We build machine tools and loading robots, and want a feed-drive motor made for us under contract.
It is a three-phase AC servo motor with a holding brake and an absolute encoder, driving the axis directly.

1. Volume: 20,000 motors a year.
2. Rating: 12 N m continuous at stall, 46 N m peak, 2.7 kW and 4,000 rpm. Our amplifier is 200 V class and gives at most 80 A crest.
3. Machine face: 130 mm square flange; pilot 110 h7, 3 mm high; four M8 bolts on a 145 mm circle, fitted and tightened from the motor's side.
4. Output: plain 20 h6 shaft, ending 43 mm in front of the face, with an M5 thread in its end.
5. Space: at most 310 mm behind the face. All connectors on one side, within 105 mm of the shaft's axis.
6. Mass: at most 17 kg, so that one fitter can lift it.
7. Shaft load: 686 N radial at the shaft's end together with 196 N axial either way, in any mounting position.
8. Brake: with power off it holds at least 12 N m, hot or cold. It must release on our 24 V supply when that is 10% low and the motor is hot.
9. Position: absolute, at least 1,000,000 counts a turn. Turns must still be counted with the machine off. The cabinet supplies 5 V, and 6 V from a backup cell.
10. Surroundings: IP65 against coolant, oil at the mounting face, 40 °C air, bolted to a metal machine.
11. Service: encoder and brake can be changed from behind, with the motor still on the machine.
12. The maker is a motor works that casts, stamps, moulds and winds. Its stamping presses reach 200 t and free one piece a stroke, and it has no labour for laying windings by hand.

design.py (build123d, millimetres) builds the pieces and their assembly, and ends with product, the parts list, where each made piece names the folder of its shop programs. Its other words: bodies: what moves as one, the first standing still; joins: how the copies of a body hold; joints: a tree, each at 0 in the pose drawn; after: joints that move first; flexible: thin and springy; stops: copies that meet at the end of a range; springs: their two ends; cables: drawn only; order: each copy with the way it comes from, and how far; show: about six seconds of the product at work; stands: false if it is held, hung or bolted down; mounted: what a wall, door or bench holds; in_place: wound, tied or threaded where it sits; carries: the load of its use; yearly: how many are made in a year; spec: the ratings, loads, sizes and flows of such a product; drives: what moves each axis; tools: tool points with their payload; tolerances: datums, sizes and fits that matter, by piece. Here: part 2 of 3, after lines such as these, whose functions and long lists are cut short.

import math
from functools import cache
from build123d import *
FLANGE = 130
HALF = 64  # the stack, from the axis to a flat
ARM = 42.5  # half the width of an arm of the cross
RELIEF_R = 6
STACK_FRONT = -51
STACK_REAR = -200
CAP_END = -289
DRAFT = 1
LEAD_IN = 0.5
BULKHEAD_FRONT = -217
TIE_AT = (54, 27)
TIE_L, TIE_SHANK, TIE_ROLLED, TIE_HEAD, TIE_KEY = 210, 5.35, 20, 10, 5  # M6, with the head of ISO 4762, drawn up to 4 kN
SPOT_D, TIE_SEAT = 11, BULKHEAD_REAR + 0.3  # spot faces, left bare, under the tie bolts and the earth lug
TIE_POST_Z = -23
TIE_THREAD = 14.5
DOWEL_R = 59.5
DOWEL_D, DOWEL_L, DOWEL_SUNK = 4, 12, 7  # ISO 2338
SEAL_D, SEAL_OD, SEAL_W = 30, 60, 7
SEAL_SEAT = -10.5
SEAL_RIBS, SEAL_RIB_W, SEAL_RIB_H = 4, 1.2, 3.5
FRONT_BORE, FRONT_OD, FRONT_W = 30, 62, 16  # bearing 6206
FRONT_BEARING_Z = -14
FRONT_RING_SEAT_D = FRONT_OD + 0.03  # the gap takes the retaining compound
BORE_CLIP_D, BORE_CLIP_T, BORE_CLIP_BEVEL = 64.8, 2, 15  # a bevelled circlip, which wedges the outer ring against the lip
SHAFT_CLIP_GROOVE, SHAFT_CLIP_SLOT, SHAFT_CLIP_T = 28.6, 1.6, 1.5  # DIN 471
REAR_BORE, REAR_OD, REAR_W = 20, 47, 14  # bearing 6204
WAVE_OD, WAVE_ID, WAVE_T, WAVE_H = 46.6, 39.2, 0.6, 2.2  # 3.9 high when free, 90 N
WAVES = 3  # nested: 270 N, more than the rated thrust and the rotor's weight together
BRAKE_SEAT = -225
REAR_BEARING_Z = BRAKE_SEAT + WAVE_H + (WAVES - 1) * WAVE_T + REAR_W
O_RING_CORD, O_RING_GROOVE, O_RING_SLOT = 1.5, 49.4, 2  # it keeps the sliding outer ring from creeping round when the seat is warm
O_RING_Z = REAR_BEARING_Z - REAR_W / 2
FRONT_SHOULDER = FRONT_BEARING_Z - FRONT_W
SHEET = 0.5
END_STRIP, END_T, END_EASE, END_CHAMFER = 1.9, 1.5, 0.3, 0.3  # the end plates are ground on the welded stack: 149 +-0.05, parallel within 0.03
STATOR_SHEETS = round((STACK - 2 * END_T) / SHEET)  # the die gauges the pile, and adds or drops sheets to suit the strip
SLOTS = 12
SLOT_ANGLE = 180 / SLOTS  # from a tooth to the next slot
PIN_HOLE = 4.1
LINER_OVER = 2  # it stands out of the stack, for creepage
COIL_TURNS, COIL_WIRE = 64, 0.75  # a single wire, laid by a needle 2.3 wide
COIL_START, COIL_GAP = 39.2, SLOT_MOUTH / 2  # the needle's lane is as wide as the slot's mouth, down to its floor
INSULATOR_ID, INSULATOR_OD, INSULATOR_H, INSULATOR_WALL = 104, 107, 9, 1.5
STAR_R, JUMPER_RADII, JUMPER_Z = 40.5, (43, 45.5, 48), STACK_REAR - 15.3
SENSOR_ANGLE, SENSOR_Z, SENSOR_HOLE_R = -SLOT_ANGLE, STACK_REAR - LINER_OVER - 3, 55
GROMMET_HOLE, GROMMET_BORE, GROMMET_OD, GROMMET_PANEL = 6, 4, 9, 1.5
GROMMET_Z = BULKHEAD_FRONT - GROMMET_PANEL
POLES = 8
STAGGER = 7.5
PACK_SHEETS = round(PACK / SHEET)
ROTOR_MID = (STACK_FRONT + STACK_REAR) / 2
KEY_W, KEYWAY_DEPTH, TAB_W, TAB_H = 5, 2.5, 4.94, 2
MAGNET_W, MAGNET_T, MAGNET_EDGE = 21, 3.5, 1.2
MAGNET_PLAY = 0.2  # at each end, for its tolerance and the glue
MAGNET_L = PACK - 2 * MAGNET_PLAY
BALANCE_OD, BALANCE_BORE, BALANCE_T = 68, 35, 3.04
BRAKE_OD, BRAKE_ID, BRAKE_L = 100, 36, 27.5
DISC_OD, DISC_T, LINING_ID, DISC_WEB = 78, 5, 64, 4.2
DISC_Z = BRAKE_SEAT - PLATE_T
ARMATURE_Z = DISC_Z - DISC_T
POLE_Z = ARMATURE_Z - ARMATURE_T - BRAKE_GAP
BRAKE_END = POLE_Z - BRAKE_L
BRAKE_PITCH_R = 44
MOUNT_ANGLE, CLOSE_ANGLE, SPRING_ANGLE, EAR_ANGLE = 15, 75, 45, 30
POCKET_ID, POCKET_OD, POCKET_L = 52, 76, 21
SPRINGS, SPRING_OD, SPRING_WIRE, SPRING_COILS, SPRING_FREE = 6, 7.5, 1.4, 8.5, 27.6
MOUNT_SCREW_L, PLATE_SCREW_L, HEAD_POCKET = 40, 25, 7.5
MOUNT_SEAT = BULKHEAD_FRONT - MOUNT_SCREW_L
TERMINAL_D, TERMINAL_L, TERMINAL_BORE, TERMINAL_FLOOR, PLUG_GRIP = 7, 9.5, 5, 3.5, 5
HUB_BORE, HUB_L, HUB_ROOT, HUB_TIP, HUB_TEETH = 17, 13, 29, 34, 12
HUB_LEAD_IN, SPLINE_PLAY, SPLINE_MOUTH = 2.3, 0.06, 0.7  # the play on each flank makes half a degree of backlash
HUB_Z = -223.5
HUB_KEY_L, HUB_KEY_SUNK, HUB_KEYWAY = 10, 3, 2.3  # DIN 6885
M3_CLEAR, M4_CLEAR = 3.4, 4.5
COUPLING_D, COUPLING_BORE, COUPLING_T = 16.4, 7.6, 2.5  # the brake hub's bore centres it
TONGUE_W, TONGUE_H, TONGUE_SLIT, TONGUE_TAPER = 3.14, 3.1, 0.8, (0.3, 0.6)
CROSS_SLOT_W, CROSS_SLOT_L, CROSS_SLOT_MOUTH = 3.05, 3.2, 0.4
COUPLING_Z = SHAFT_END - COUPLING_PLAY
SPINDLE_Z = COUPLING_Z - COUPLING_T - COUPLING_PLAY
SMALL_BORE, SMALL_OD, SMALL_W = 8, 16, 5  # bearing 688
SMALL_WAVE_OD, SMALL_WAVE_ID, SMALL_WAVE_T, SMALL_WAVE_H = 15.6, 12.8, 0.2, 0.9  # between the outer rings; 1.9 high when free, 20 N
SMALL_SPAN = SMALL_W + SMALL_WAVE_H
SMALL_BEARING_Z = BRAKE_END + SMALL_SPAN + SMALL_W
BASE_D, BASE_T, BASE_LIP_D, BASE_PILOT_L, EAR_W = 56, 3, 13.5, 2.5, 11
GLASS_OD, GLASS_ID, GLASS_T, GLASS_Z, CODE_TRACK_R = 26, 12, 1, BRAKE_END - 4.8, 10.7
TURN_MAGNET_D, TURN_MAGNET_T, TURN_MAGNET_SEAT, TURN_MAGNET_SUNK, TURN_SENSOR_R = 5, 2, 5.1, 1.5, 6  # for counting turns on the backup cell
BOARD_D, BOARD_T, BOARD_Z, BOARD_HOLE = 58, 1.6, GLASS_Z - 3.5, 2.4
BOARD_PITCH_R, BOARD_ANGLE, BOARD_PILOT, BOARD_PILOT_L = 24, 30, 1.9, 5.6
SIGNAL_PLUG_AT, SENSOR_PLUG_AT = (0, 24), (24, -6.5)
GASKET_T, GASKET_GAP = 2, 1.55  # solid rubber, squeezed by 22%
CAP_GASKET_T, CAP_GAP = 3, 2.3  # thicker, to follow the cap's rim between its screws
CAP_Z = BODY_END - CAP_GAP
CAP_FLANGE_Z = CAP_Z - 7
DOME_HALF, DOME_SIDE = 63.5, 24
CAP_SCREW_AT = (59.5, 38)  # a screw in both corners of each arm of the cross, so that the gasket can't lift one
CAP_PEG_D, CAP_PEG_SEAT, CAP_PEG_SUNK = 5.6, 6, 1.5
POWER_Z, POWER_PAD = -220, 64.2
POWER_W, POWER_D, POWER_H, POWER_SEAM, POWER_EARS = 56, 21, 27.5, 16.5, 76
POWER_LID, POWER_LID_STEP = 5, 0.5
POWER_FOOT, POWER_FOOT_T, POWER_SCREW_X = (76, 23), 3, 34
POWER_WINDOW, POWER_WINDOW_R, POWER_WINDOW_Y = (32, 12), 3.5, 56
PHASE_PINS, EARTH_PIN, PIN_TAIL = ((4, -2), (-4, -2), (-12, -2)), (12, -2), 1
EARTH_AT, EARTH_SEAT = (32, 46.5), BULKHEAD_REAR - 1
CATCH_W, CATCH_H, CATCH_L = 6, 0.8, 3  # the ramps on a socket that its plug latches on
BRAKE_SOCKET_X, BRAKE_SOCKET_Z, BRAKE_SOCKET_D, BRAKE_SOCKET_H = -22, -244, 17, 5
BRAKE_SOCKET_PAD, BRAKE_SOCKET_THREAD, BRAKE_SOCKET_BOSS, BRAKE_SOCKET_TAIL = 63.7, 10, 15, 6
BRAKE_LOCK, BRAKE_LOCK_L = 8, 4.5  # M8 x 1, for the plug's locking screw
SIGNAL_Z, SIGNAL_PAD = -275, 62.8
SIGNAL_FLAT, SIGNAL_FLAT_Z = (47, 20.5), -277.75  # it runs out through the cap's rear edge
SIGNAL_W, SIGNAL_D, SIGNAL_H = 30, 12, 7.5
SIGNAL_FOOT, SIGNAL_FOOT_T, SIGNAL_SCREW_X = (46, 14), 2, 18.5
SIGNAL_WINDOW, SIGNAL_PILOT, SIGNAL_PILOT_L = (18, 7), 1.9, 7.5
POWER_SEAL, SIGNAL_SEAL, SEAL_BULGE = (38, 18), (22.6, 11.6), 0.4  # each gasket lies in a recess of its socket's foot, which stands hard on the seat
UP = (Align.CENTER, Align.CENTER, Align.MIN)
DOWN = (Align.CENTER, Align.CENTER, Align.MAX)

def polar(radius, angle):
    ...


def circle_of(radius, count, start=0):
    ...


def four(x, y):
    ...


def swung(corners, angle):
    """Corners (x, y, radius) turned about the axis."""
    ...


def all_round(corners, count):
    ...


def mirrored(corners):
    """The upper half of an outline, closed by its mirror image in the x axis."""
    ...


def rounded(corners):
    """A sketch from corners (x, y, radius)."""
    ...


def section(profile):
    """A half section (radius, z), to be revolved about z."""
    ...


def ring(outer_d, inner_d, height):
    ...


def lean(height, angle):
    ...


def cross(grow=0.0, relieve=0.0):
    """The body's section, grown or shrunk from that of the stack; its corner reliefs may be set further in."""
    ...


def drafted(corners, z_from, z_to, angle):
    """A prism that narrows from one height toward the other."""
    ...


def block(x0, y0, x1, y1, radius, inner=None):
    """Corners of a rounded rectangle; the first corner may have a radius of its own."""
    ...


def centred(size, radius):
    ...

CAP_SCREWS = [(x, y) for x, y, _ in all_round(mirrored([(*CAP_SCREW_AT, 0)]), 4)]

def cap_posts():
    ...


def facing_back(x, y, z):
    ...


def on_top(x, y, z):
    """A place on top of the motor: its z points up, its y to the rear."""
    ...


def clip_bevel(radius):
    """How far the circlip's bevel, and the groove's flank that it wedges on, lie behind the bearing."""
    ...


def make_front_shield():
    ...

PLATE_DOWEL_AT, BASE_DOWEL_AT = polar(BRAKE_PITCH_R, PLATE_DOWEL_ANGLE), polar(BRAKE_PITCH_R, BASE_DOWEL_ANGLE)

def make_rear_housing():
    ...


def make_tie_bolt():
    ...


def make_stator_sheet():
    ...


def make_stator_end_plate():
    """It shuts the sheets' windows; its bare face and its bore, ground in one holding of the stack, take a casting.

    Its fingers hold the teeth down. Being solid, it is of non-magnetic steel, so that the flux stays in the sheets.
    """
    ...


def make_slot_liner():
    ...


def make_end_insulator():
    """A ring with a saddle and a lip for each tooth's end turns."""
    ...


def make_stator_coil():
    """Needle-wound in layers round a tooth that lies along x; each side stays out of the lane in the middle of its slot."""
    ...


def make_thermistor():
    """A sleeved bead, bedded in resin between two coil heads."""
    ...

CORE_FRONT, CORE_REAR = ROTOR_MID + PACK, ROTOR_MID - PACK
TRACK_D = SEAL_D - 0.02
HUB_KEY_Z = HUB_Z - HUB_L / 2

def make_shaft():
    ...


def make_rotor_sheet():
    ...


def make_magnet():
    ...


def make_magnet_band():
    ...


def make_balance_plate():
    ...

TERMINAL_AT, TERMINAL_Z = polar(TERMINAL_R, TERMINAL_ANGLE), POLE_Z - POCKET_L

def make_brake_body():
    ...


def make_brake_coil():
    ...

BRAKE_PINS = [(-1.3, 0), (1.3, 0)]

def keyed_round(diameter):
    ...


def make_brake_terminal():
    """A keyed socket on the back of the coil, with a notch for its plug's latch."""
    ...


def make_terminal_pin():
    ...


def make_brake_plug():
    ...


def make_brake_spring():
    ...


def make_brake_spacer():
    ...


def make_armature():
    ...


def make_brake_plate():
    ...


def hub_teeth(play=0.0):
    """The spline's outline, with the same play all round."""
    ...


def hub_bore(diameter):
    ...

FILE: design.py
HUB_CONE = [(HUB_TIP / 2 - HUB_LEAD_IN, -HUB_L), (HUB_TIP / 2 + 0.5, HUB_LEAD_IN + 0.5 - HUB_L)]


def brake_hub_blank(stock=0.0):
    with BuildPart() as blank:
        with BuildSketch():
            add(hub_teeth())
            add(hub_bore(HUB_BORE - 2 * stock), mode=Mode.SUBTRACT)
        extrude(amount=-HUB_L)
    return blank.part


def make_brake_hub():
    """The teeth end in a cone, which gathers the friction disc."""
    with BuildPart() as hub:
        add(brake_hub_blank())
        revolve(section([*HUB_CONE, (HUB_CONE[1][0], -HUB_L)]), Axis.Z, mode=Mode.SUBTRACT)
    return hub.part


def make_friction_disc(stock=0.0):
    """It rubs on its outer ring only, whose faces are turned, since they set the air gap. The spline flares at both ends."""
    play = SPLINE_PLAY - stock
    with BuildPart() as disc:
        with BuildSketch():
            Circle(DISC_OD / 2)
            add(hub_teeth(play), mode=Mode.SUBTRACT)
        extrude(amount=DISC_WEB / 2)
        with BuildSketch(Plane.XY.offset(DISC_WEB / 2 - SPLINE_MOUTH - stock)):
            add(hub_teeth(play))
        with BuildSketch(Plane.XY.offset(DISC_WEB / 2)):
            add(hub_teeth(LEAD_IN))
        loft(ruled=True, mode=Mode.SUBTRACT)
        with BuildSketch():
            Circle(DISC_OD / 2)
            Circle(LINING_ID / 2, mode=Mode.SUBTRACT)
        extrude(amount=DISC_T / 2 + stock)
        mirror(about=Plane.XY)
    return disc.part


# ================================================================ encoder
def make_coupling():
    """The middle of an Oldham coupling: a tongue on each face, square to each other.

    Each tongue rises from the middle plane, z = 0, as two leaves that spring against the flanks of its slot.
    """
    half, slit, height = TONGUE_W / 2, TONGUE_SLIT / 2, COUPLING_T / 2 + TONGUE_H
    slope, rim, bore = lean(height, 0.7), COUPLING_D / 2, COUPLING_BORE / 2
    leaf = [(slit, 0), (half + slope / 2, 0), (half - slope / 2, height - TONGUE_TAPER[1]), (half - TONGUE_TAPER[0], height), (slit + slope, height)]
    with BuildPart() as side:
        Cylinder(rim, COUPLING_T / 2, align=UP)
        Box(TONGUE_W + 2 * TONGUE_SLIT, COUPLING_D, height, align=UP, mode=Mode.SUBTRACT)
        for way in (1, -1):
            extrude(section([(way * x, z) for x, z in leaf]), rim, both=True)
        revolve(section([(bore, 0), (rim, 0), (rim - slope, height), (bore + slope, height)]), Axis.Z, mode=Mode.INTERSECT)
    with BuildPart() as coupling:
        with Locations(Location((0, 0, 0), 90), facing_back(0, 0, 0)):
            add(side.part)
    return coupling.part


BASE_BOSS_D, BASE_PILOT_D, BASE_SEAT_D, BASE_STOCK = 21.5, BRAKE_ID - 0.06, SMALL_OD + 0.02, 0.3
BASE_BOSS_H, BASE_POST_Z = SMALL_SPAN + SMALL_W, BOARD_Z - BRAKE_END
BASE_BOSS_ROOT, BASE_RIM_ROOT = 1.7, 1  # half the wall, at the foot of the bearing boss and of the pilot and shroud
BASE_FACE_CUT = [(BRAKE_OD / 2 + 1, 0), (BASE_PILOT_D / 2, 0), (BASE_PILOT_D / 2, BASE_PILOT_L - LEAD_IN), (BASE_PILOT_D / 2 - LEAD_IN, BASE_PILOT_L)]
BASE_BORE_CUT = [(BASE_SEAT_D / 2 + 0.3, BASE_BOSS_H), (BASE_SEAT_D / 2, BASE_BOSS_H - 0.5), (BASE_SEAT_D / 2, 0), (BASE_LIP_D / 2 - 0.5, 0)]


def circles_at(part, z):
    """The whole circles at a height, from the smallest up."""
    return part.edges().filter_by(GeomType.CIRCLE).filter_by(lambda edge: edge.is_closed and abs(edge.arc_center.Z - z) < 0.01).sort_by(SortBy.RADIUS)


@cache
def encoder_base_moulding():
    """The face that lies on the brake is z = 0. Being plastic, the base keeps the brake's heat from the board."""
    boss, pilot, seat, lip, shroud = BASE_BOSS_D / 2, BASE_PILOT_D / 2 + BASE_STOCK, BASE_SEAT_D / 2 - BASE_STOCK, BASE_LIP_D / 2, BOARD_PITCH_R - 1
    ears = circle_of(BRAKE_PITCH_R, 4, EAR_ANGLE)
    with BuildPart() as moulding:
        with BuildSketch(Plane.XY.offset(-BASE_T)) as plate:
            Polygon((0, 0), BASE_DOWEL_AT, ears[-1], align=None)  # a broad ear for the dowel
            offset(amount=EAR_W / 2)
            for x, y in ears[:-1]:
                SlotCenterPoint((x / 2, y / 2), (x, y), EAR_W)
            Circle(BASE_D / 2)
            fillet(plate.vertices().filter_by(lambda v: abs(math.hypot(v.X, v.Y) - BASE_D / 2) < 0.01 and abs(v.Y) > 0.01), 4)
        extrude(amount=BASE_T + BASE_STOCK)
        draft(moulding.faces().filter_by(Axis.Z, reverse=True), Plane.XY.offset(BASE_STOCK), -2)
        revolve(section([(pilot - 2.6, 0), (pilot + 0.1, 0), (pilot, BASE_PILOT_L), (pilot - 2.4, BASE_PILOT_L)]), Axis.Z)
        fillet(circles_at(moulding, BASE_STOCK)[0], BASE_RIM_ROOT)
        revolve(section([(0, 0), (boss + 0.2, 0), (boss, BASE_BOSS_H), (0, BASE_BOSS_H)]), Axis.Z)
        fillet(circles_at(moulding, BASE_STOCK)[0], BASE_BOSS_ROOT)
        revolve(section([(shroud - 1, -BASE_T), (shroud + 1, -BASE_T), (shroud + 0.85, BASE_POST_Z), (shroud - 0.85, BASE_POST_Z)]), Axis.Z)
        fillet(circles_at(moulding, -BASE_T), BASE_RIM_ROOT)
        revolve(section([(0, BASE_BOSS_H), (seat, BASE_BOSS_H), (seat - 0.2, BASE_STOCK), (lip, BASE_STOCK), (lip + 0.1, -BASE_T), (0, -BASE_T)]), Axis.Z, mode=Mode.SUBTRACT)
        with Locations(*[(x, y, BASE_POST_Z) for x, y in circle_of(BOARD_PITCH_R, 3, BOARD_ANGLE)]):
            Cone(2.7, 2.9, -BASE_T - BASE_POST_Z, align=UP)
            Cone(BOARD_PILOT / 2, BOARD_PILOT / 2 - 0.06, BOARD_PILOT_L, align=UP, mode=Mode.SUBTRACT)
        for centre, d in [*[(ear, M4_CLEAR) for ear in ears], (BASE_DOWEL_AT, PIN_HOLE)]:
            with Locations((*centre, -BASE_T)):
                Cone(d / 2 + 0.04, d / 2, BASE_T + BASE_STOCK, align=UP, mode=Mode.SUBTRACT)
    return moulding.part


def make_encoder_base():
    with BuildPart() as base:
        add(encoder_base_moulding())
        revolve(section([*BASE_FACE_CUT, (BRAKE_OD / 2 + 1, BASE_PILOT_L)]), Axis.Z, mode=Mode.SUBTRACT)
        revolve(section([(0, BASE_BOSS_H), *BASE_BORE_CUT, (0, 0)]), Axis.Z, mode=Mode.SUBTRACT)
    return base.part


SPINDLE_HEAD_D, SPINDLE_SHOULDER_D, SPINDLE_D, SPINDLE_END = 14, 10, SMALL_BORE + 0.005, GLASS_Z - GLASS_T
SPINDLE = [  # (radius, z), from the rear end
    (SPINDLE_D / 2 - 0.3, SPINDLE_END), (SPINDLE_D / 2, SPINDLE_END + 0.5), (SPINDLE_D / 2, SMALL_BEARING_Z), (SPINDLE_SHOULDER_D / 2, SMALL_BEARING_Z),
    (SPINDLE_SHOULDER_D / 2, SMALL_BEARING_Z + 0.5), (SPINDLE_HEAD_D / 2, SMALL_BEARING_Z + 0.5), (SPINDLE_HEAD_D / 2, SPINDLE_Z),
]


def make_encoder_shaft():
    with BuildPart() as spindle:
        revolve(section([(0, SPINDLE_END), *SPINDLE, (0, SPINDLE_Z)]), Axis.Z)
        with Locations((0, 0, SPINDLE_Z)):
            Box(CROSS_SLOT_W, SPINDLE_HEAD_D, CROSS_SLOT_L, align=DOWN, mode=Mode.SUBTRACT)
        mouth = CROSS_SLOT_W / 2 + CROSS_SLOT_MOUTH
        extrude(section([(-mouth, SPINDLE_Z), (0, SPINDLE_Z - mouth), (mouth, SPINDLE_Z)]), SPINDLE_HEAD_D, both=True, mode=Mode.SUBTRACT)
        with Locations((0, 0, SPINDLE_END)):
            Cylinder(TURN_MAGNET_SEAT / 2, TURN_MAGNET_SUNK, align=UP, mode=Mode.SUBTRACT)
    return spindle.part


DISC_HUB_BORE, DISC_HUB_D = SMALL_BORE - 0.03, 18
GLASS_SEAT_D = GLASS_ID - 0.06  # pressed on and warm, the hub stays clear of the glass
DISC_HUB = [  # (radius, z), from the rear end
    (GLASS_ID / 2 - 0.3, SPINDLE_END), (GLASS_SEAT_D / 2, SPINDLE_END + 0.3), (GLASS_SEAT_D / 2, GLASS_Z), (DISC_HUB_D / 2, GLASS_Z), (DISC_HUB_D / 2, GLASS_Z + 1.3),
    (SPINDLE_SHOULDER_D / 2 + 0.2, GLASS_Z + 1.3), (SPINDLE_SHOULDER_D / 2 + 0.2, BRAKE_END),
]


def make_disc_hub():
    """Pressed on flush with the encoder shaft's end, it backs the rear inner ring, which keeps the wave washer squeezed."""
    with BuildPart() as hub:
        revolve(section([(DISC_HUB_BORE / 2, SPINDLE_END), *DISC_HUB, (DISC_HUB_BORE / 2, BRAKE_END)]), Axis.Z)
    return hub.part


def make_code_disc():
    return ring(GLASS_OD, GLASS_ID, GLASS_T)


def make_turn_magnet():
    with BuildPart() as magnet:
        Cylinder(TURN_MAGNET_D / 2, TURN_MAGNET_T, align=DOWN)
    return magnet.part


def board_holes():
    """As the board is seen from the rear."""
    return [(-x, y) for x, y in circle_of(BOARD_PITCH_R, 3, BOARD_ANGLE)]


def make_encoder_board():
    with BuildPart() as board:
        with BuildSketch():
            Circle(BOARD_D / 2)
            with Locations(*board_holes()):
                Circle(BOARD_HOLE / 2, mode=Mode.SUBTRACT)
        extrude(amount=BOARD_T)
    return board.part


# ================================================================ cap and gaskets
CAP_WALL = 2.8


def octagon(inset, radius):
    half, side = DOME_HALF - inset, DOME_SIDE - lean(inset, 22.5)
    return all_round([(half, -side, radius), (half, side, radius)], 4)


@cache
def cap_skin():
    with BuildPart() as skin:
        flange = drafted(cross(), CAP_Z, CAP_FLANGE_Z, DRAFT)
        add(flange.fillet(1.5, flange.edges().group_by(Axis.Z)[0]))
        dome = drafted(octagon(0, 5), CAP_Z, CAP_END, DRAFT)
        add(dome.fillet(2.5, dome.edges().group_by(Axis.Z)[0]))
    return skin.part


@cache
def cap_room():
    with BuildPart() as room:
        add(drafted(cross(-CAP_WALL), CAP_Z, CAP_FLANGE_Z + CAP_WALL, 1.5))
        dome = drafted(octagon(CAP_WALL, 3), CAP_Z, CAP_END + CAP_WALL, 1.5)
        add(dome.fillet(1, dome.edges().group_by(Axis.Z)[0]))
        for post in cap_posts():
            add(drafted(post, CAP_FLANGE_Z + 1, CAP_Z, 3), mode=Mode.SUBTRACT)
        for x in (SIGNAL_SCREW_X, -SIGNAL_SCREW_X):  # bosses that keep the socket's screw holes blind
            add(drafted(block(x - 2.6, SIGNAL_PAD - SIGNAL_PILOT_L - 1.5, x + 2.6, DOME_HALF, 1.5), CAP_END + 1, SIGNAL_Z + 2.6, DRAFT), mode=Mode.SUBTRACT)
    return room.part


@cache
def signal_seat():
    """What the side core leaves out of the cap: a flat seat, a window and two pilot holes."""
    with BuildPart() as seat:
        with Locations((0, SIGNAL_Z - SIGNAL_FLAT_Z, 0)):
            Box(*SIGNAL_FLAT, 2, align=UP)
        add(drafted(centred(SIGNAL_WINDOW, 1.5), 0, -6, DRAFT))
        with Locations((SIGNAL_SCREW_X, 0), (-SIGNAL_SCREW_X, 0)):
            Cone(SIGNAL_PILOT / 2 - 0.07, SIGNAL_PILOT / 2, SIGNAL_PILOT_L, align=DOWN)
    return seat.part.moved(on_top(0, SIGNAL_PAD, SIGNAL_Z))


def make_encoder_cap():
    peg = CAP_GAP + CAP_PEG_SUNK
    with BuildPart() as cap:
        add(cap_skin())
        add(cap_room(), mode=Mode.SUBTRACT)
        add(signal_seat(), mode=Mode.SUBTRACT)
        with Locations(*[(x, y, CAP_Z) for x, y in CAP_SCREWS]):
            Cone(CAP_PEG_D / 2, CAP_PEG_D / 2 - 0.1, peg, align=UP)  # pegs locate the cap and limit the gasket's squeeze
        with Locations(*[(x, y, CAP_FLANGE_Z) for x, y in CAP_SCREWS]):
            Cone(M3_CLEAR / 2 - 0.05, M3_CLEAR / 2 + 0.05, CAP_Z + peg - CAP_FLANGE_Z, align=UP, mode=Mode.SUBTRACT)
    return cap.part


def cap_gasket_outlines():
    (x, y), width, reach = CAP_SCREW_AT, 3.6, 5.5
    half, arm = HALF - width, ARM - width
    ear = [(half, y - reach, 1), (x - reach, y - reach, 4), (x - reach, arm, 0.8)]
    quarter = [*ear, (arm, arm, RELIEF_R + width), *swung(mirrored(ear)[:len(ear)], 90)]
    return cross(-0.2), all_round(quarter, 4)


def gasket(thickness, outline, opening, holes=(), hole_d=0):
    with BuildPart() as sheet:
        with BuildSketch():
            add(rounded(outline))
            add(rounded(opening), mode=Mode.SUBTRACT)
            for centre in holes:
                with Locations(centre):
                    Circle(hole_d / 2, mode=Mode.SUBTRACT)
        extrude(amount=thickness)
    return sheet.part


CAP_GASKET = (*cap_gasket_outlines(), CAP_SCREWS, CAP_PEG_D)
POWER_GASKET = (centred(POWER_SEAL, 6), centred(POWER_WINDOW, POWER_WINDOW_R))
SIGNAL_GASKET = (centred(SIGNAL_SEAL, 3.5), centred(SIGNAL_WINDOW, 1.5))


def make_cap_gasket():
    return gasket(CAP_GASKET_T, *CAP_GASKET)


def make_power_gasket():
    return gasket(GASKET_T, *POWER_GASKET)


def make_signal_gasket():
    return gasket(GASKET_T, *SIGNAL_GASKET)


# ================================================================ sockets
POWER_SHROUD, POWER_PIN_D, BARREL_D, BARREL_L = (POWER_W - 5, POWER_D - 5), 2.5, 3.6, 5
POWER_PINS = [*PHASE_PINS, EARTH_PIN]
POWER_CATCH_AT, SIGNAL_CATCH_Z = (2, 10), 4


def foot(size, radius, height, seal, seal_radius):
    """A socket's foot: it stands on its seat all round the recess for its gasket."""
    with BuildPart() as plate:
        with BuildSketch(Plane.XY.offset(-GASKET_GAP)):
            RectangleRounded(*size, radius)
        extrude(amount=GASKET_GAP + height)
        with BuildSketch():
            RectangleRounded(seal[0] + 2 * SEAL_BULGE, seal[1] + 2 * SEAL_BULGE, seal_radius)
        extrude(amount=-GASKET_GAP, mode=Mode.SUBTRACT)
    return plate.part


def catch(play=0.0):
    """A ramp on a wall that faces +x; the latch hooks under it at z = 0."""
    with BuildPart() as ramp:
        extrude(section([(0, 0), (CATCH_H + play, 0), (CATCH_H + play, 0.6 + play), (0, CATCH_L + 3 * play)]), CATCH_W / 2 + play, both=True)
    return ramp.part


def power_catches():
    return Locations(*[Location((way * POWER_W / 2, *POWER_CATCH_AT), 90 - way * 90) for way in (1, -1)])


def make_power_socket():
    with BuildPart() as socket:
        add(foot(POWER_FOOT, 3, POWER_FOOT_T, POWER_SEAL, 6))
        chamfer(socket.edges().group_by(Axis.Z)[-1], 0.8)
        with BuildSketch():
            RectangleRounded(POWER_W, POWER_D, 2.5)
        extrude(amount=POWER_SEAM)
        with BuildSketch():
            RectangleRounded(*POWER_SHROUD, 2)
        extrude(amount=POWER_H - 3)
        with BuildSketch(Plane.XY.offset(2 * POWER_FOOT_T)):
            RectangleRounded(POWER_SHROUD[0] - 3, POWER_SHROUD[1] - 3, 1)
        extrude(amount=POWER_H, mode=Mode.SUBTRACT)
        with Locations((POWER_SHROUD[0] / 4, POWER_SHROUD[1] / 2 - 2, 0)):
            Box(3, 2, POWER_H - 4, align=UP)  # polarising key
        with power_catches():
            add(catch())
        with Locations(*POWER_PINS):
            Hole(POWER_PIN_D / 2)
            Cylinder(BARREL_D / 2, BARREL_L - PIN_TAIL, align=UP, mode=Mode.SUBTRACT)
        with Locations((POWER_SCREW_X, 0), (-POWER_SCREW_X, 0)):
            Hole(M3_CLEAR / 2)
    return socket.part


def pin(diameter, tail, height):
    with BuildPart() as contact:
        with Locations((0, 0, -tail)):
            Cylinder(diameter / 2, tail + height, align=UP)
        chamfer(contact.edges().group_by(Axis.Z)[-1], diameter / 4)
    return contact.part


def make_power_pin():
    """A crimp contact; it is pushed into the socket from below, as far as its barrel's shoulder. The lance that then holds it is left out"""
    with BuildPart() as contact:
        add(pin(POWER_PIN_D, PIN_TAIL, POWER_SEAM + 2))
        with Locations((0, 0, -PIN_TAIL)):
            Cylinder(BARREL_D / 2, BARREL_L, align=UP)
    return contact.part


def make_power_cap():
    """The socket's protective cap. Like the plug, it has an ear on each side that latches on the socket's catch."""
    with BuildPart() as cap:
        with BuildSketch(Plane.XY.offset(POWER_SEAM)):
            RectangleRounded(POWER_W, POWER_D, 2.5)
        extrude(amount=POWER_H - POWER_LID - POWER_SEAM)
        with BuildSketch(Plane.XY.offset(POWER_H - POWER_LID)):
            RectangleRounded(POWER_W - 2 * POWER_LID_STEP, POWER_D - 2 * POWER_LID_STEP, 2.5)
        extrude(amount=POWER_LID)
        fillet(cap.edges().group_by(Axis.Z)[-1], 2.4)
        for way in (1, -1):
            with BuildSketch(Plane.YZ.offset(way * POWER_W / 2)):
                with Locations((POWER_CATCH_AT[0], 14.5)):
                    RectangleRounded(12, 16, 1.5)
            with BuildSketch(Plane.YZ.offset(way * POWER_EARS / 2)):
                with Locations((6, 15)):
                    RectangleRounded(5, 4, 1.5)
            loft()
        with power_catches():
            add(catch(0.2), mode=Mode.SUBTRACT)
        with BuildSketch(Plane.XY.offset(POWER_SEAM)):
            RectangleRounded(POWER_SHROUD[0] + 0.1, POWER_SHROUD[1] + 0.1, 2)
        extrude(amount=POWER_H - POWER_SEAM - 2.5, mode=Mode.SUBTRACT)
    return cap.part


SIGNAL_PINS = [(x, y) for x in (-6, -3, 0, 3, 6) for y in (-1.5, 1.5)]


def make_signal_socket():
    with BuildPart() as socket:
        add(foot(SIGNAL_FOOT, 1.5, SIGNAL_FOOT_T, SIGNAL_SEAL, 3.5))
        with BuildSketch():
            RectangleRounded(SIGNAL_W, SIGNAL_D, 1.5)
        extrude(amount=SIGNAL_H)
        with BuildSketch(Plane.XY.offset(SIGNAL_FOOT_T)):
            Trapezoid(SIGNAL_W - 5, SIGNAL_D - 3.5, 78)  # keyed by its shape
        extrude(amount=SIGNAL_H, mode=Mode.SUBTRACT)
        with Locations(*[Location((0, way * SIGNAL_D / 2, SIGNAL_CATCH_Z), way * 90) for way in (1, -1)]):
            add(catch())
        with Locations(*SIGNAL_PINS):
            Hole(0.5)
        with Locations((SIGNAL_SCREW_X, 0), (-SIGNAL_SCREW_X, 0)):
            Hole(1.2)
    return socket.part


def make_signal_pin():
    return pin(1, PIN_TAIL, SIGNAL_H - 1)


def make_brake_socket():
    with BuildPart() as socket:
        with BuildSketch():
            Circle(BRAKE_SOCKET_D / 2)
            Rectangle(BRAKE_SOCKET_D, BRAKE_SOCKET_D - 2, mode=Mode.INTERSECT)  # flats for the spanner
        extrude(amount=BRAKE_SOCKET_H)
        Cylinder(BRAKE_SOCKET_THREAD / 2, BRAKE_SOCKET_TAIL, align=DOWN)
        with Locations((0, 0, BRAKE_SOCKET_H)):
            Cylinder(BRAKE_LOCK / 2, BRAKE_LOCK_L, align=DOWN, mode=Mode.SUBTRACT)
        with BuildSketch(Plane.XY.offset(BRAKE_SOCKET_H)):
            add(keyed_round(5.6))
        extrude(amount=-8, mode=Mode.SUBTRACT)
        with Locations(*BRAKE_PINS):
            Hole(0.5)
    return socket.part


def make_brake_pin():
    return pin(1, BRAKE_SOCKET_TAIL + PIN_TAIL, 2)


LUG_T, LUG_TUBE, LUG_REACH, LUG_H = 1.6, 4.2, 7, 10


def make_earth_lug():
    """Its tube is bent up square to the ring."""
    with BuildPart() as lug:
        Cylinder(4, LUG_T, align=UP)
        Box(LUG_REACH, LUG_TUBE - 0.6, LUG_T, align=(Align.MIN, Align.CENTER, Align.MIN))
        with Locations((LUG_REACH, 0, 0)):
            Cylinder(LUG_TUBE / 2, LUG_H, align=UP)
        Hole(4.3 / 2)
    return lug.part


# ================================================================ standard parts
def bearing_rings(bore, outside, width):
    """Inner ring, and outer ring with balls and shields."""
    split = bore + 0.32 * (outside - bore)
    with BuildPart() as outer:
        add(ring(outside, split + 0.2, width))
        chamfer(outer.edges().filter_by(GeomType.CIRCLE).group_by(SortBy.RADIUS)[-1], 0.3)
    return ring(split, bore, width), outer.part

def make_shaft_seal():
    """The open side, with the garter spring, is z = SEAL_W and faces the machine's oil."""
    lip, case, w = TRACK_D / 2, SEAL_OD / 2, SEAL_W
    with BuildPart() as seal:
        revolve(section([
            (case - 0.5, 0), (case, 0.7), (case, w - 0.5), (case - 0.5, w), (case - 3, w), (case - 3.4, w - 0.4), (case - 3.6, 1.8), (lip + 3.2, 1.8), (lip + 2.4, 2.8),
            (lip + 2.4, 5), (lip + 3.4, 5.3), (lip + 3.4, 6.1), (lip + 3, 6.5), (lip + 1.3, 6.5), (lip, 5), (lip + 1.3, 2), (lip, 0.8), (lip, 0.3), (lip + 1.5, 0),
        ]), Axis.Z)
        with Locations((0, 0, 4.3)):
            Torus(lip + 2.8, 0.6)
        with PolarLocations(0, SEAL_RIBS, 45):
            rib = section([(lip + 5, 1), (case - 2, 1), (case - 2, 1.8 + SEAL_RIB_H), (case - 4, 1.8 + SEAL_RIB_H), (lip + 5, 2.2)])
            add(extrude(rib, SEAL_RIB_W / 2, both=True, mode=Mode.PRIVATE))
    return seal.part


def make_bore_circlip():
    outer, lug, width, gap = BORE_CLIP_D / 2, 7.3, 5.5, 8.1
    with BuildPart() as clip:
        with BuildSketch():
            Circle(outer)
            with Locations((0, -0.2 * width)):
                Circle(outer - 0.8 * width, mode=Mode.SUBTRACT)
            with Locations(*[(way * (gap / 2 + 2.5), -outer + lug - 2.8) for way in (1, -1)]):
                Circle(3)
                Circle(1.25, mode=Mode.SUBTRACT)
            Rectangle(gap, 2 * outer, align=(Align.CENTER, Align.MAX), mode=Mode.SUBTRACT)
        extrude(amount=BORE_CLIP_T)
        revolve(section([(FRONT_RING_SEAT_D / 2, 0), (outer + 1, 0), (outer + 1, BORE_CLIP_T - clip_bevel(outer + 1))]), Axis.Z, mode=Mode.SUBTRACT)
    return clip.part


def make_shaft_circlip():
    inner, lug, width, gap = SHAFT_CLIP_GROOVE / 2, 5, 3.5, 4.2
    with BuildPart() as clip:
        with BuildSketch():
            with Locations((0, 0.2 * width)):
                Circle(inner + 0.8 * width)
            with Locations(*[(way * (gap / 2 + 2), -inner - lug / 2 + 0.5) for way in (1, -1)]):
                Circle(2.4)
                Circle(1, mode=Mode.SUBTRACT)
            Circle(inner, mode=Mode.SUBTRACT)
            Rectangle(gap, 4 * inner, align=(Align.CENTER, Align.MAX), mode=Mode.SUBTRACT)
        extrude(amount=SHAFT_CLIP_T)
    return clip.part


def wave_washer(outer_d, inner_d, thickness, height):
    wave = (height - thickness) / 2
    edges = [Edge.make_spline([(*polar(d / 2, a), wave + wave * math.cos(math.radians(3 * a))) for a in range(0, 360, 10)], periodic=True) for d in (inner_d, outer_d)]
    with BuildPart() as washer:
        extrude(Face.make_surface_from_curves(*edges), amount=thickness, dir=(0, 0, 1))
    return washer.part


def make_wave_washer():
    return wave_washer(WAVE_OD, WAVE_ID, WAVE_T, WAVE_H)


def make_encoder_wave_washer():
    return wave_washer(SMALL_WAVE_OD, SMALL_WAVE_ID, SMALL_WAVE_T, SMALL_WAVE_H)


def make_bearing_o_ring():
    with BuildPart() as o_ring:
        Torus((REAR_OD + O_RING_CORD) / 2, O_RING_CORD / 2)
    return o_ring.part


def make_hub_key():
    with BuildPart() as key:
        with BuildSketch():
            SlotOverall(HUB_KEY_L, KEY_W, rotation=90)
        extrude(amount=KEY_W)
    return key.part


def make_grommet():
    with BuildPart() as grommet:
        with Locations((0, 0, -GROMMET_PANEL), (0, 0, GROMMET_PANEL)):
            Cylinder(GROMMET_OD / 2, GROMMET_PANEL, align=UP)
        fillet(grommet.edges().filter_by(GeomType.CIRCLE), 0.6)
        Cylinder(GROMMET_HOLE / 2, GROMMET_PANEL, align=UP)
        Hole(GROMMET_BORE / 2)
    return grommet.part


LOCK_WASHER_T = 0.9


def make_lock_washer():
    """DIN 127 B, M4, pressed flat."""
    with BuildPart() as washer:
        add(ring(7.6, 4.1, LOCK_WASHER_T))
        Box(7.6, 0.4, 2 * LOCK_WASHER_T, align=(Align.MIN, Align.CENTER, Align.CENTER), mode=Mode.SUBTRACT)
    return washer.part


def make_dowel():
    with BuildPart() as dowel:
        Cylinder(DOWEL_D / 2, DOWEL_L, align=UP)
        chamfer(dowel.edges().filter_by(GeomType.CIRCLE), 0.4)
    return dowel.part


def cap_screw(d, length, head, key):
    """ISO 4762; the head bears on z = 0."""
    with BuildPart() as screw:
        revolve(section([(0, -length), (0.4 * d, -length), (d / 2, -length + 0.1 * d), (d / 2, 0), (head / 2, 0), (head / 2, 0.9 * d), (head / 2 - 0.1 * d, d), (0, d)]), Axis.Z)
        with BuildSketch(Plane.XY.offset(d)):
            RegularPolygon(key / 2, 6, major_radius=False)
        extrude(amount=-0.55 * d, mode=Mode.SUBTRACT)
    return screw.part


def countersunk_screw(d, length, head, key):
    """ISO 10642; the head's face is z = 0."""
    with BuildPart() as screw:
        revolve(section([(0, -length), (0.4 * d, -length), (d / 2, -length + 0.1 * d), (d / 2, (d - head) / 2), (head / 2, 0), (0, 0)]), Axis.Z)
        with BuildSketch():
            RegularPolygon(key / 2, 6, major_radius=False)
        extrude(amount=-0.44 * d, mode=Mode.SUBTRACT)
    return screw.part


def pan_screw(d, length, head, height, point=None):
    """A pan head with a cross recess; a tapping screw has a point."""
    tip = [(0.1 * d, -length), (d / 2, -length + point)] if point else [(0.4 * d, -length), (d / 2, -length + 0.1 * d)]
    with BuildPart() as screw:
        revolve(section([(0, -length), *tip, (d / 2, 0), (head / 2, 0), (head / 2, 0.5 * height), (0.3 * head, height), (0, height)]), Axis.Z)
        with BuildSketch(Plane.XY.offset(height)):
            Rectangle(0.55 * head, 0.12 * head)
            Rectangle(0.12 * head, 0.55 * head)
        extrude(amount=-0.6 * height, mode=Mode.SUBTRACT)
    return screw.part


# ================================================================ assembly
MOTOR = Location((0, 0, FLANGE / 2), (90, 0, 0))  # it lies on its side, the shaft toward -y
POWER_SEAT, SIGNAL_SEAT = POWER_PAD + GASKET_GAP, SIGNAL_PAD + GASKET_GAP
SQUEEZE, CAP_SQUEEZE = (GASKET_T - GASKET_GAP) / 2, (CAP_GASKET_T - CAP_GAP) / 2


def at(z, angle=0, x=0, y=0):
    return MOTOR * Location((x, y, z), angle)


def back(z, x=0, y=0):
    """Turned over about the upright axis, to face the rear."""
    return MOTOR * Location((x, y, z), (0, 180, 0))


def top(y, z, x=0, rearward=0):
    return MOTOR * on_top(x, y, z - rearward)


if __name__ == "__main__":
    stator_sheet, rotor_sheet, liner, insulator, coil = make_stator_sheet(), make_rotor_sheet(), make_slot_liner(), make_end_insulator(), make_stator_coil()
    magnet, balance_plate, dowel, spacer, spring = make_magnet(), make_balance_plate(), make_dowel(), make_brake_spacer(), make_brake_spring()
    front_inner, front_outer = bearing_rings(FRONT_BORE, FRONT_OD, FRONT_W)
    rear_inner, rear_outer = bearing_rings(REAR_BORE, REAR_OD, REAR_W)
    small_inner, small_outer = bearing_rings(SMALL_BORE, SMALL_OD, SMALL_W)
    tie_bolt, brake_screw, encoder_screw = make_tie_bolt(), cap_screw(4, MOUNT_SCREW_L, 7, 3), pan_screw(4, 10, 8, 3.1)
    plate_screw, cap_bolt, power_screw = countersunk_screw(4, PLATE_SCREW_L, 8.96, 2.5), cap_screw(3, 16, 5.5, 2.5), pan_screw(3, 10, 5.6, 2.4)
    board_screw, signal_screw = pan_screw(2.2, 6.5, 4.2, 1.8, 1.8), pan_screw(2.2, 9.5, 4.2, 1.8, 1.8)
    power_pin, signal_pin, brake_pin = make_power_pin(), make_signal_pin(), make_brake_pin()
    end_plate, wave, terminal_pin = make_stator_end_plate(), make_wave_washer(), make_terminal_pin()
    assembly = Compound(children=[
        at(0) * make_front_shield(),  # Front shield-1
        at(SEAL_SEAT) * make_shaft_seal(),  # Shaft seal-1
        at(FRONT_SHOULDER) * front_outer,  # Front bearing outer ring-1
        at(FRONT_SHOULDER) * front_inner,  # Front bearing inner ring-1
        at(FRONT_SHOULDER - BORE_CLIP_T) * make_bore_circlip(),  # Bore circlip-1
        at(FRONT_BEARING_Z) * make_shaft_circlip(),  # Shaft circlip-1
        at(STACK_FRONT + DOWEL_SUNK - DOWEL_L, y=-DOWEL_R) * dowel,  # Dowel-1
        at(STACK_REAR - DOWEL_SUNK, y=-DOWEL_R) * dowel,  # Dowel-2
        at(BRAKE_SEAT + DOWEL_SUNK - DOWEL_L, 0, *PLATE_DOWEL_AT) * dowel,  # Dowel-3
        at(BRAKE_END + DOWEL_SUNK - DOWEL_L, 0, *BASE_DOWEL_AT) * dowel,  # Dowel-4
        at(STACK_FRONT - END_T) * end_plate,  # Stator end plate-1
        back(STACK_REAR + END_T) * end_plate,  # Stator end plate-2
        *[at(STACK_FRONT - END_T - (k + 1) * SHEET, 180 * (k % 2)) * stator_sheet for k in range(STATOR_SHEETS)],  # Stator sheet
        *[at(STACK_REAR - LINER_OVER, SLOT_ANGLE * (2 * k + 1)) * liner for k in range(SLOTS)],  # Slot liner
        at(STACK_FRONT) * insulator,  # End insulator-1
        back(STACK_REAR) * insulator,  # End insulator-2
        *[at(ROTOR_MID, SLOT_ANGLE * 2 * k) * coil for k in range(SLOTS)],  # Stator coil
        at(SENSOR_Z, SENSOR_ANGLE) * make_thermistor(),  # Thermistor-1
        at(0) * make_shaft(),  # Shaft-1
        *[at(CORE_FRONT - (k + 1) * SHEET) * rotor_sheet for k in range(PACK_SHEETS)],  # Rotor sheet
        *[back(ROTOR_MID - k * SHEET) * rotor_sheet for k in range(PACK_SHEETS)],  # Rotor sheet
        at(CORE_FRONT) * balance_plate,  # Balance plate-1
        at(CORE_REAR - BALANCE_T) * balance_plate,  # Balance plate-2
        *[at(ROTOR_MID + MAGNET_PLAY, k * 360 / POLES + STAGGER / 2) * magnet for k in range(POLES)],  # Magnet
        *[at(CORE_REAR + MAGNET_PLAY, k * 360 / POLES - STAGGER / 2) * magnet for k in range(POLES)],  # Magnet
        at(CORE_REAR) * make_magnet_band(),  # Magnet band-1
        at(REAR_BEARING_Z - REAR_W) * rear_outer,  # Rear bearing outer ring-1
        at(REAR_BEARING_Z - REAR_W) * rear_inner,  # Rear bearing inner ring-1
        at(0) * make_rear_housing(),  # Rear housing-1
        at(O_RING_Z) * make_bearing_o_ring(),  # Bearing O-ring-1
        *[back(TIE_SEAT, x, y) * tie_bolt for x, y in four(*TIE_AT)],  # Tie bolt
        back(EARTH_SEAT, *EARTH_AT) * make_earth_lug(),  # Earth lug-1
        back(EARTH_SEAT - LUG_T, *EARTH_AT) * make_lock_washer(),  # Lock washer-1
        back(EARTH_SEAT - LUG_T - LOCK_WASHER_T, *EARTH_AT) * cap_screw(4, 10, 7, 3),  # Earth screw-1
        at(GROMMET_Z, 0, *polar(SENSOR_HOLE_R, SENSOR_ANGLE)) * make_grommet(),  # Grommet-1
        *[at(BRAKE_SEAT + k * WAVE_T) * wave for k in range(WAVES)],  # Wave washer
        top(HUB_BORE / 2 - HUB_KEY_SUNK, HUB_KEY_Z) * make_hub_key(),  # Hub key-1
        at(HUB_Z) * make_brake_hub(),  # Brake hub-1
        at(BRAKE_SEAT) * make_brake_plate(),  # Brake plate-1
        at(DISC_Z - DISC_T / 2) * make_friction_disc(),  # Friction disc-1
        at(ARMATURE_Z) * make_armature(),  # Armature-1
        at(POLE_Z) * make_brake_body(),  # Brake body-1
        at(POLE_Z - POCKET_L) * make_brake_coil(),  # Brake coil-1
        back(TERMINAL_Z, *TERMINAL_AT) * make_brake_terminal(),  # Brake terminal-1
        *[back(TERMINAL_Z, TERMINAL_AT[0] + x, TERMINAL_AT[1] + y) * terminal_pin for x, y in BRAKE_PINS],  # Terminal pin
        back(TERMINAL_Z, *TERMINAL_AT) * make_brake_plug(),  # Brake plug-1
        *[at(POLE_Z, 0, x, y) * spacer for x, y in circle_of(BRAKE_PITCH_R, 6, MOUNT_ANGLE)],  # Brake spacer
        *[at(POLE_Z - POCKET_L, 0, x, y) * spring for x, y in circle_of(BRAKE_PITCH_R, SPRINGS, SPRING_ANGLE)],  # Brake spring
        *[at(BRAKE_SEAT - 0.02, 0, x, y) * plate_screw for x, y in circle_of(BRAKE_PITCH_R, 3, CLOSE_ANGLE)],  # Plate screw
        *[back(MOUNT_SEAT, x, y) * brake_screw for x, y in circle_of(BRAKE_PITCH_R, 3, MOUNT_ANGLE)],  # Brake screw
        at(COUPLING_Z - COUPLING_T / 2) * make_coupling(),  # Coupling-1
        at(BRAKE_END) * make_encoder_base(),  # Encoder base-1
        *[at(BRAKE_END + k * SMALL_SPAN) * small_outer for k in range(2)],  # Encoder bearing outer ring
        *[at(BRAKE_END + k * SMALL_SPAN) * small_inner for k in range(2)],  # Encoder bearing inner ring
        at(BRAKE_END + SMALL_W) * make_encoder_wave_washer(),  # Encoder wave washer-1
        at(0) * make_encoder_shaft(),  # Encoder shaft-1
        at(0) * make_disc_hub(),  # Disc hub-1
        at(GLASS_Z - GLASS_T) * make_code_disc(),  # Code disc-1
        at(SPINDLE_END + TURN_MAGNET_SUNK) * make_turn_magnet(),  # Turn magnet-1
        back(BOARD_Z) * make_encoder_board(),  # Encoder board-1
        *[back(BOARD_Z - BOARD_T, x, y) * board_screw for x, y in circle_of(BOARD_PITCH_R, 3, BOARD_ANGLE)],  # Board screw
        *[back(BRAKE_END - BASE_T, x, y) * encoder_screw for x, y in circle_of(BRAKE_PITCH_R, 4, EAR_ANGLE)],  # Encoder screw
        at(CAP_Z - CAP_SQUEEZE) * make_cap_gasket(),  # Cap gasket-1
        at(0) * make_encoder_cap(),  # Encoder cap-1
        *[back(CAP_FLANGE_Z, x, y) * cap_bolt for x, y in CAP_SCREWS],  # Cap screw
        top(POWER_PAD - SQUEEZE, POWER_Z) * make_power_gasket(),  # Power gasket-1
        top(POWER_SEAT, POWER_Z) * make_power_socket(),  # Power socket-1
        *[top(POWER_SEAT, POWER_Z, x, y) * power_pin for x, y in POWER_PINS],  # Power pin
        *[top(POWER_SEAT + POWER_FOOT_T, POWER_Z, way * POWER_SCREW_X) * power_screw for way in (1, -1)],  # Power screw
        top(POWER_SEAT, POWER_Z) * make_power_cap(),  # Power socket cap-1
        top(BRAKE_SOCKET_PAD, BRAKE_SOCKET_Z, BRAKE_SOCKET_X) * make_brake_socket(),  # Brake socket-1
        *[top(BRAKE_SOCKET_PAD, BRAKE_SOCKET_Z, BRAKE_SOCKET_X + x, y) * brake_pin for x, y in BRAKE_PINS],  # Brake pin
        top(SIGNAL_PAD - SQUEEZE, SIGNAL_Z) * make_signal_gasket(),  # Signal gasket-1
        top(SIGNAL_SEAT, SIGNAL_Z) * make_signal_socket(),  # Signal socket-1
        *[top(SIGNAL_SEAT, SIGNAL_Z, x, y) * signal_pin for x, y in SIGNAL_PINS],  # Signal pin
        *[top(SIGNAL_SEAT + SIGNAL_FOOT_T, SIGNAL_Z, way * SIGNAL_SCREW_X) * signal_screw for way in (1, -1)],  # Signal screw
    ])


# ================================================================ wiring
def world(x, y, z):
    return [x, -z, y + FLANGE / 2]


def point(place, way):
    """A place on a lead and its direction there, both about the motor's axis."""
    return ["frame", world(*place), [way[0], -way[2], way[1]]]


def lead(diameter, colour, *points):
    return {"d": diameter, "finish": colour, "through": [point(*p) for p in points]}


def coil_head(radius, angle):
    """Where a wire leaves the rear head of the nearest coil."""
    x, y = polar(radius, (angle + SLOT_ANGLE) % (2 * SLOT_ANGLE) - SLOT_ANGLE)
    crest = lean(x, SLOT_ANGLE) - COIL_GAP / math.cos(math.radians(SLOT_ANGLE))
    return *polar(radius, angle), STACK_REAR - LINER_OVER - math.sqrt(crest**2 - y**2)


def jumper(radius, start, end, colour):
    """A sleeved wire from one coil to another, over the heads of those between."""
    along = lambda angle, rise: (*polar(1, angle + 90), -rise)
    level = [((*polar(radius, angle), JUMPER_Z), along(angle, 0)) for angle in range(start + 15, end - 14, 15)]
    return lead(1.8, colour, (coil_head(radius, start), along(start, 0.55)), *level, (coil_head(radius, end), along(end, -0.55)))


def pin_tail(seat, z, x, rearward):
    return (x, seat - PIN_TAIL, z - rearward)


def service_loop(lane, spot):
    """Back along the brake, round, and forward again up to a power contact: enough to draw the contact 60 out of the housing."""
    x, y, z = pin_tail(POWER_SEAT, POWER_Z, *spot)
    across = (x - lane[0], LOOP_Y - lane[1], 0)
    apex = (lane[0] + across[0] / 2, lane[1] + across[1] / 2, LOOP_Z - math.hypot(*across) / 2)
    return [((*lane, LOOP_Z), REARWARD), (apex, across), ((x, LOOP_Y, LOOP_Z), FORWARD), ((x, LOOP_Y, z - y + LOOP_Y), FORWARD), ((x, y, z), UPWARD)]


def phase_lead(colour, radius, angle, lane, spot):
    start = coil_head(radius, angle)
    across, back = (lane[0] - start[0], lane[1] - start[1]), start[2] - BRAKE_SEAT
    tangent = (*across, (math.hypot(*across) ** 2 - back**2) / (2 * back))  # one arc into its lane
    return lead(POWER_WIRE, colour, (start, tangent), ((*lane, BRAKE_SEAT), REARWARD), *service_loop(lane, spot))


PHASES = [(65, "red PTFE"), (95, "white PTFE"), (115, "black PTFE")]  # U, V, W: where the first coil starts, and the sleeve
UPWARD, DOWNWARD, FORWARD, REARWARD = (0, 1, 0), (0, -1, 0), (0, 0, 1), (0, 0, -1)
POWER_WIRE, LOOP_Y, LOOP_Z = 2.4, 56.2, -243  # 2 mm2
PHASE_LANES = [(17, 49.5), (-17, 49.5), (-24, 47.5)]  # where each lead passes the brake
BOARD_TOP = BOARD_Z - BOARD_T
# The four coils of a phase lie in parallel: jumpers of 1.5 mm2 join their starts to the phase's lead. The ends of each three neighbours, U, V and W, meet in a star.
winding = [jumper(radius, angle + 90 * k, angle + 90 * (k + 1), colour) for radius, (angle, colour) in zip(JUMPER_RADII, PHASES) for k in range(3)]
star = [jumper(STAR_R, start, start + 30, "yellow PTFE") for middle in range(0, 360, 90) for start in (middle - 30, middle)]
phase_leads = [phase_lead(colour, radius, angle, lane, spot) for radius, (angle, colour), lane, spot in zip(JUMPER_RADII, PHASES, PHASE_LANES, PHASE_PINS)]
EARTH_LANE = (EARTH_AT[0] - LUG_REACH, EARTH_AT[1])
earth_lead = lead(POWER_WIRE, "green PTFE", ((*EARTH_LANE, EARTH_SEAT - LUG_H), REARWARD), *service_loop(EARTH_LANE, EARTH_PIN))
brake_leads = [  # the socket's own flying leads; their plug passes the socket's tapped hole
    lead(
        1, "blue PTFE",
        (pin_tail(BRAKE_SOCKET_PAD - BRAKE_SOCKET_TAIL, BRAKE_SOCKET_Z, BRAKE_SOCKET_X + x, y), DOWNWARD),
        ((BRAKE_SOCKET_X + x, 53.2, BRAKE_SOCKET_Z - 3.5), REARWARD),
        ((BRAKE_SOCKET_X - 3 + x, 53, BRAKE_END - 2), (-0.4, 0, -1)),
        ((TERMINAL_AT[0] - 2 + x, 42, CAP_END + 7), (0, -1, -0.2)),
        ((TERMINAL_AT[0] + x, TERMINAL_AT[1] + 7, CAP_END + 5.5), DOWNWARD),
        ((TERMINAL_AT[0] + x, TERMINAL_AT[1] + y, TERMINAL_Z - TERMINAL_L - PLUG_GRIP), FORWARD),
    )
    for x, y in BRAKE_PINS
]
sensor_leads = [
    lead(
        0.8, "white PTFE",
        ((*polar(47.5, SENSOR_ANGLE + side), SENSOR_Z - 1), (*polar(1, SENSOR_ANGLE), -1.2)),
        ((*polar(51, SENSOR_ANGLE + side), STACK_REAR - INSULATOR_H - 2), (*polar(1, SENSOR_ANGLE), -1.2)),
        ((*polar(SENSOR_HOLE_R, SENSOR_ANGLE + side), BULKHEAD_FRONT), REARWARD),
        ((*polar(SENSOR_HOLE_R, SENSOR_ANGLE + side), BRAKE_END), REARWARD),
        ((*polar(44, SENSOR_ANGLE + side), BOARD_TOP - 2), (*polar(-1, SENSOR_ANGLE), 0)),
        ((SENSOR_PLUG_AT[0] + 2, SENSOR_PLUG_AT[1] + side, BOARD_TOP - 0.5), (-1, 0, 0.1)),
    )
    for side in (-0.625, 0.625)
]
SIGNAL_WIRES = ["red", "black", "orange", "green", "blue", "white", "yellow", "brown"]  # J1, pins 8 to 1: 5 V, 0 V, 6 V backup, shield, REQ+, REQ-, SD+, SD-
FOLDS = [(33.5, CAP_END + 4.5), (43, BRAKE_END - 3), (52.5, CAP_END + 5.5)]  # (y, z): slack, so that the cap lifts clear of J1
signal_leads = [
    lead(
        0.8, f"{colour} PTFE",
        ((1.25 * (3.5 - k), SIGNAL_PLUG_AT[1] + 2, BOARD_TOP - 0.5), (0, 1, -0.2)),
        *[((1.25 * (3.5 - k), y, z), UPWARD) for y, z in FOLDS],
        (pin_tail(SIGNAL_SEAT, SIGNAL_Z, *spot), UPWARD),
    )
    for k, (colour, spot) in enumerate(zip(SIGNAL_WIRES, [spot for spot in reversed(SIGNAL_PINS) if spot[0]]))
]


# ================================================================ product
def copies(name, count, first=1):
    return [f"{name}-{k}" for k in range(first, first + count)]


def put(names, way, travel):
    return {"put": [names] if isinstance(names, str) else names, "from": way, "travel": travel}


def each(names, others, how):
    """Joins of each copy to its partner, or of all to one."""
    return [[name, other, how] for name, other in zip(names, [others] * len(names) if isinstance(others, str) else others)]


FRONT, REAR, TOP = [0, -1, 0], [0, 1, 0], [0, 0, 1]
BLACK, SCREW = "#36383b paint", "blackened steel"
stator_sheets, rotor_sheets = copies("Stator sheet", STATOR_SHEETS), copies("Rotor sheet", 2 * PACK_SHEETS)
liners, coils, magnets = copies("Slot liner", SLOTS), copies("Stator coil", SLOTS), copies("Magnet", 2 * POLES)
springs, spacers = copies("Brake spring", SPRINGS), copies("Brake spacer", 6)
small_outers, small_inners = copies("Encoder bearing outer ring", 2), copies("Encoder bearing inner ring", 2)
power_pins, signal_pins, brake_pins = copies("Power pin", len(POWER_PINS)), copies("Signal pin", len(SIGNAL_PINS)), copies("Brake pin", len(BRAKE_PINS))
end_plates, waves, terminal_pins = copies("Stator end plate", 2), copies("Wave washer", WAVES), copies("Terminal pin", len(BRAKE_PINS))
stack = [end_plates[0], *stator_sheets, end_plates[1]]
POWER_SOCKET = "sealed latching power socket with crimp contacts, 3 phases and earth, 250 V, 20 A, 80 A peak, IP67"
SIGNAL_SOCKET = "sealed latching signal socket, 10 pins, 30 V, 1 A, IP67"
BRAKE_SOCKET = "sealed screw-locking panel socket M10 x 0.75 with its O-ring and flying leads, 2 pins, 60 V, 3 A, IP67"
BRAKE_COIL = "coil 24 V, 0.9 A, 950 turns of enamelled copper wire 0.4, class F, with a keyed 2-pin terminal"
FRONT_BEARING = "deep groove ball bearing 6206-2RS, 30 x 62 x 16"
TIE_THREADS = [{"male": False, "d": 6, "pitch": 1, "from": [x, y, TIE_POST_Z], "to": [x, y, TIE_POST_Z + TIE_THREAD]} for x, y in four(*TIE_AT)]

product = {
    "name": "AC servo motor with brake and encoder",
    "yearly": 20000,
    "pieces": {
        "Front shield": {"folder": "front_shield", "material": "aluminium A380", "finish": "aluminium", "threads": TIE_THREADS},
        "Rear housing": {"folder": "rear_housing", "material": "aluminium A380", "finish": BLACK},
        "Tie bolt": {"folder": "tie_bolt", "material": "bolt steel 23MnB4", "finish": SCREW, "threads": [{"male": True, "d": 6, "pitch": 1, "from": [0, 0, TIE_ROLLED - TIE_L], "to": [0, 0, -TIE_L]}]},
        "Stator sheet": {"folder": "stator_sheet", "material": "electrical steel M400-50A", "finish": BLACK},  # painted only outside, as a finished stack
        "Stator end plate": {"folder": "stator_end_plate", "material": "stainless steel 304", "finish": BLACK},  # annealed strip, non-magnetic
        "Slot liner": {"folder": "slot_liner", "material": "PPSU", "finish": "white plastic"},
        "End insulator": {"folder": "end_insulator", "material": "PPS-GF40", "finish": "ivory plastic"},
        "Shaft": {"folder": "shaft", "material": "alloy steel 42CrMo4", "finish": "bright steel"},
        "Rotor sheet": {"folder": "rotor_sheet", "material": "electrical steel M400-50A", "finish": "grey steel"},
        "Balance plate": {"folder": "balance_plate", "material": "stainless steel 304", "finish": "stainless steel"},
        "Brake body": {"folder": "brake_body", "material": "sintered steel", "finish": "grey steel"},  # pure soft-magnetic iron
        "Armature": {"folder": "armature", "material": "mild steel S235", "finish": "grey steel"},
        "Brake plate": {"folder": "brake_plate", "material": "mild steel S235", "finish": "grey steel"},
        "Brake spacer": {"folder": "brake_spacer", "material": "sintered steel", "finish": "bright steel"},
        "Brake spring": {"folder": "brake_spring", "material": "spring steel", "finish": "blackened steel"},
        "Friction disc": {"folder": "friction_disc", "material": "bakelite", "finish": "brown plastic"},  # a brake lining of aramid and mineral fibre in phenolic resin, friction 0.35, and 0.3 at least when hot
        "Brake hub": {"folder": "brake_hub", "material": "sintered steel", "finish": "grey steel"},
        "Coupling": {"folder": "coupling", "material": "PPSU", "finish": "black plastic"},
        "Encoder base": {"folder": "encoder_base", "material": "PPS-GF40", "finish": "black plastic"},
        "Encoder shaft": {"folder": "encoder_shaft", "material": "stainless steel 303", "finish": "stainless steel"},
        "Disc hub": {"folder": "disc_hub", "material": "aluminium 6061-T6", "finish": "aluminium"},
        "Encoder board": {"folder": "encoder_board", "material": "FR4", "finish": "green plastic"},
        "Encoder cap": {"folder": "encoder_cap", "material": "PBT-GF30 V0", "finish": "#e0323a plastic"},  # a blend with polycarbonate; a hot-surface sign is printed on its back
        "Cap gasket": {"folder": "cap_gasket", "material": "rubber FKM", "finish": "black rubber"},  # all three are solid sheet, 55 Shore A
        "Power gasket": {"folder": "power_gasket", "material": "rubber FKM", "finish": "black rubber"},
        "Signal gasket": {"folder": "signal_gasket", "material": "rubber FKM", "finish": "black rubber"},
        "Stator coil": {"bought": f"enamelled copper wire {COIL_WIRE}, grade 2, class H, {COIL_TURNS} turns, set in resin", "material": "copper", "finish": "copper", "grams": 90},
        "Brake coil": {"bought": BRAKE_COIL, "material": "copper", "finish": "copper", "grams": 230},
        "Brake terminal": {"bought": BRAKE_COIL, "material": "PPS-GF40", "finish": "black plastic", "grams": 0.4},
        "Terminal pin": {"bought": BRAKE_COIL, "material": "brass, tinned", "finish": "tin", "grams": 0.05},
        "Brake plug": {"bought": "keyed latching wire plug, 2 crimp contacts, 60 V, 3 A, 150 C", "material": "PA6-GF30", "finish": "ivory plastic", "grams": 0.5},
        "Magnet": {"bought": f"arc magnet NdFeB N38UH, nickel plated, {MAGNET_W} x {MAGNET_T} x {MAGNET_L:g}", "material": "NdFeB", "finish": "nickel", "grams": 30},
        "Magnet band": {"bought": "glass banding tape 0.3, resin-impregnated", "material": "glass fibre tape", "finish": "#d9c98f plastic", "grams": 16},
        "Thermistor": {"bought": "NTC thermistor 10 k, sleeved bead, 180 C", "material": "epoxy", "finish": "blue plastic", "grams": 0.3},
        "Code disc": {"bought": "reflective glass code disc 26 x 12 x 1, absolute track", "material": "glass", "finish": "chrome", "grams": 1},
        "Turn magnet": {"bought": "disc magnet SmCo 5 x 2, magnetised across its diameter", "material": "SmCo", "finish": "grey steel", "grams": 0.3},
        "Front bearing outer ring": {"bought": FRONT_BEARING, "material": "bearing steel 100Cr6", "finish": "bright steel", "grams": 135},
        "Front bearing inner ring": {"bought": FRONT_BEARING, "material": "bearing steel 100Cr6", "finish": "bright steel", "grams": 65},
        "Rear bearing outer ring": {"bought": "BEARING 6204"},
        "Rear bearing inner ring": {"bought": "BEARING 6204"},
        "Encoder bearing outer ring": {"bought": "BEARING 688"},
        "Encoder bearing inner ring": {"bought": "BEARING 688"},
        "Shaft seal": {"bought": "rotary shaft seal 30 x 60 x 7, type AS, FKM", "material": "rubber FKM", "finish": "black rubber", "grams": 24},
        "Bore circlip": {"bought": "bevelled bore circlip 62 x 2, 15 degree wedge, takes up end play", "material": "spring steel", "finish": SCREW, "grams": 12, "flexible": True},
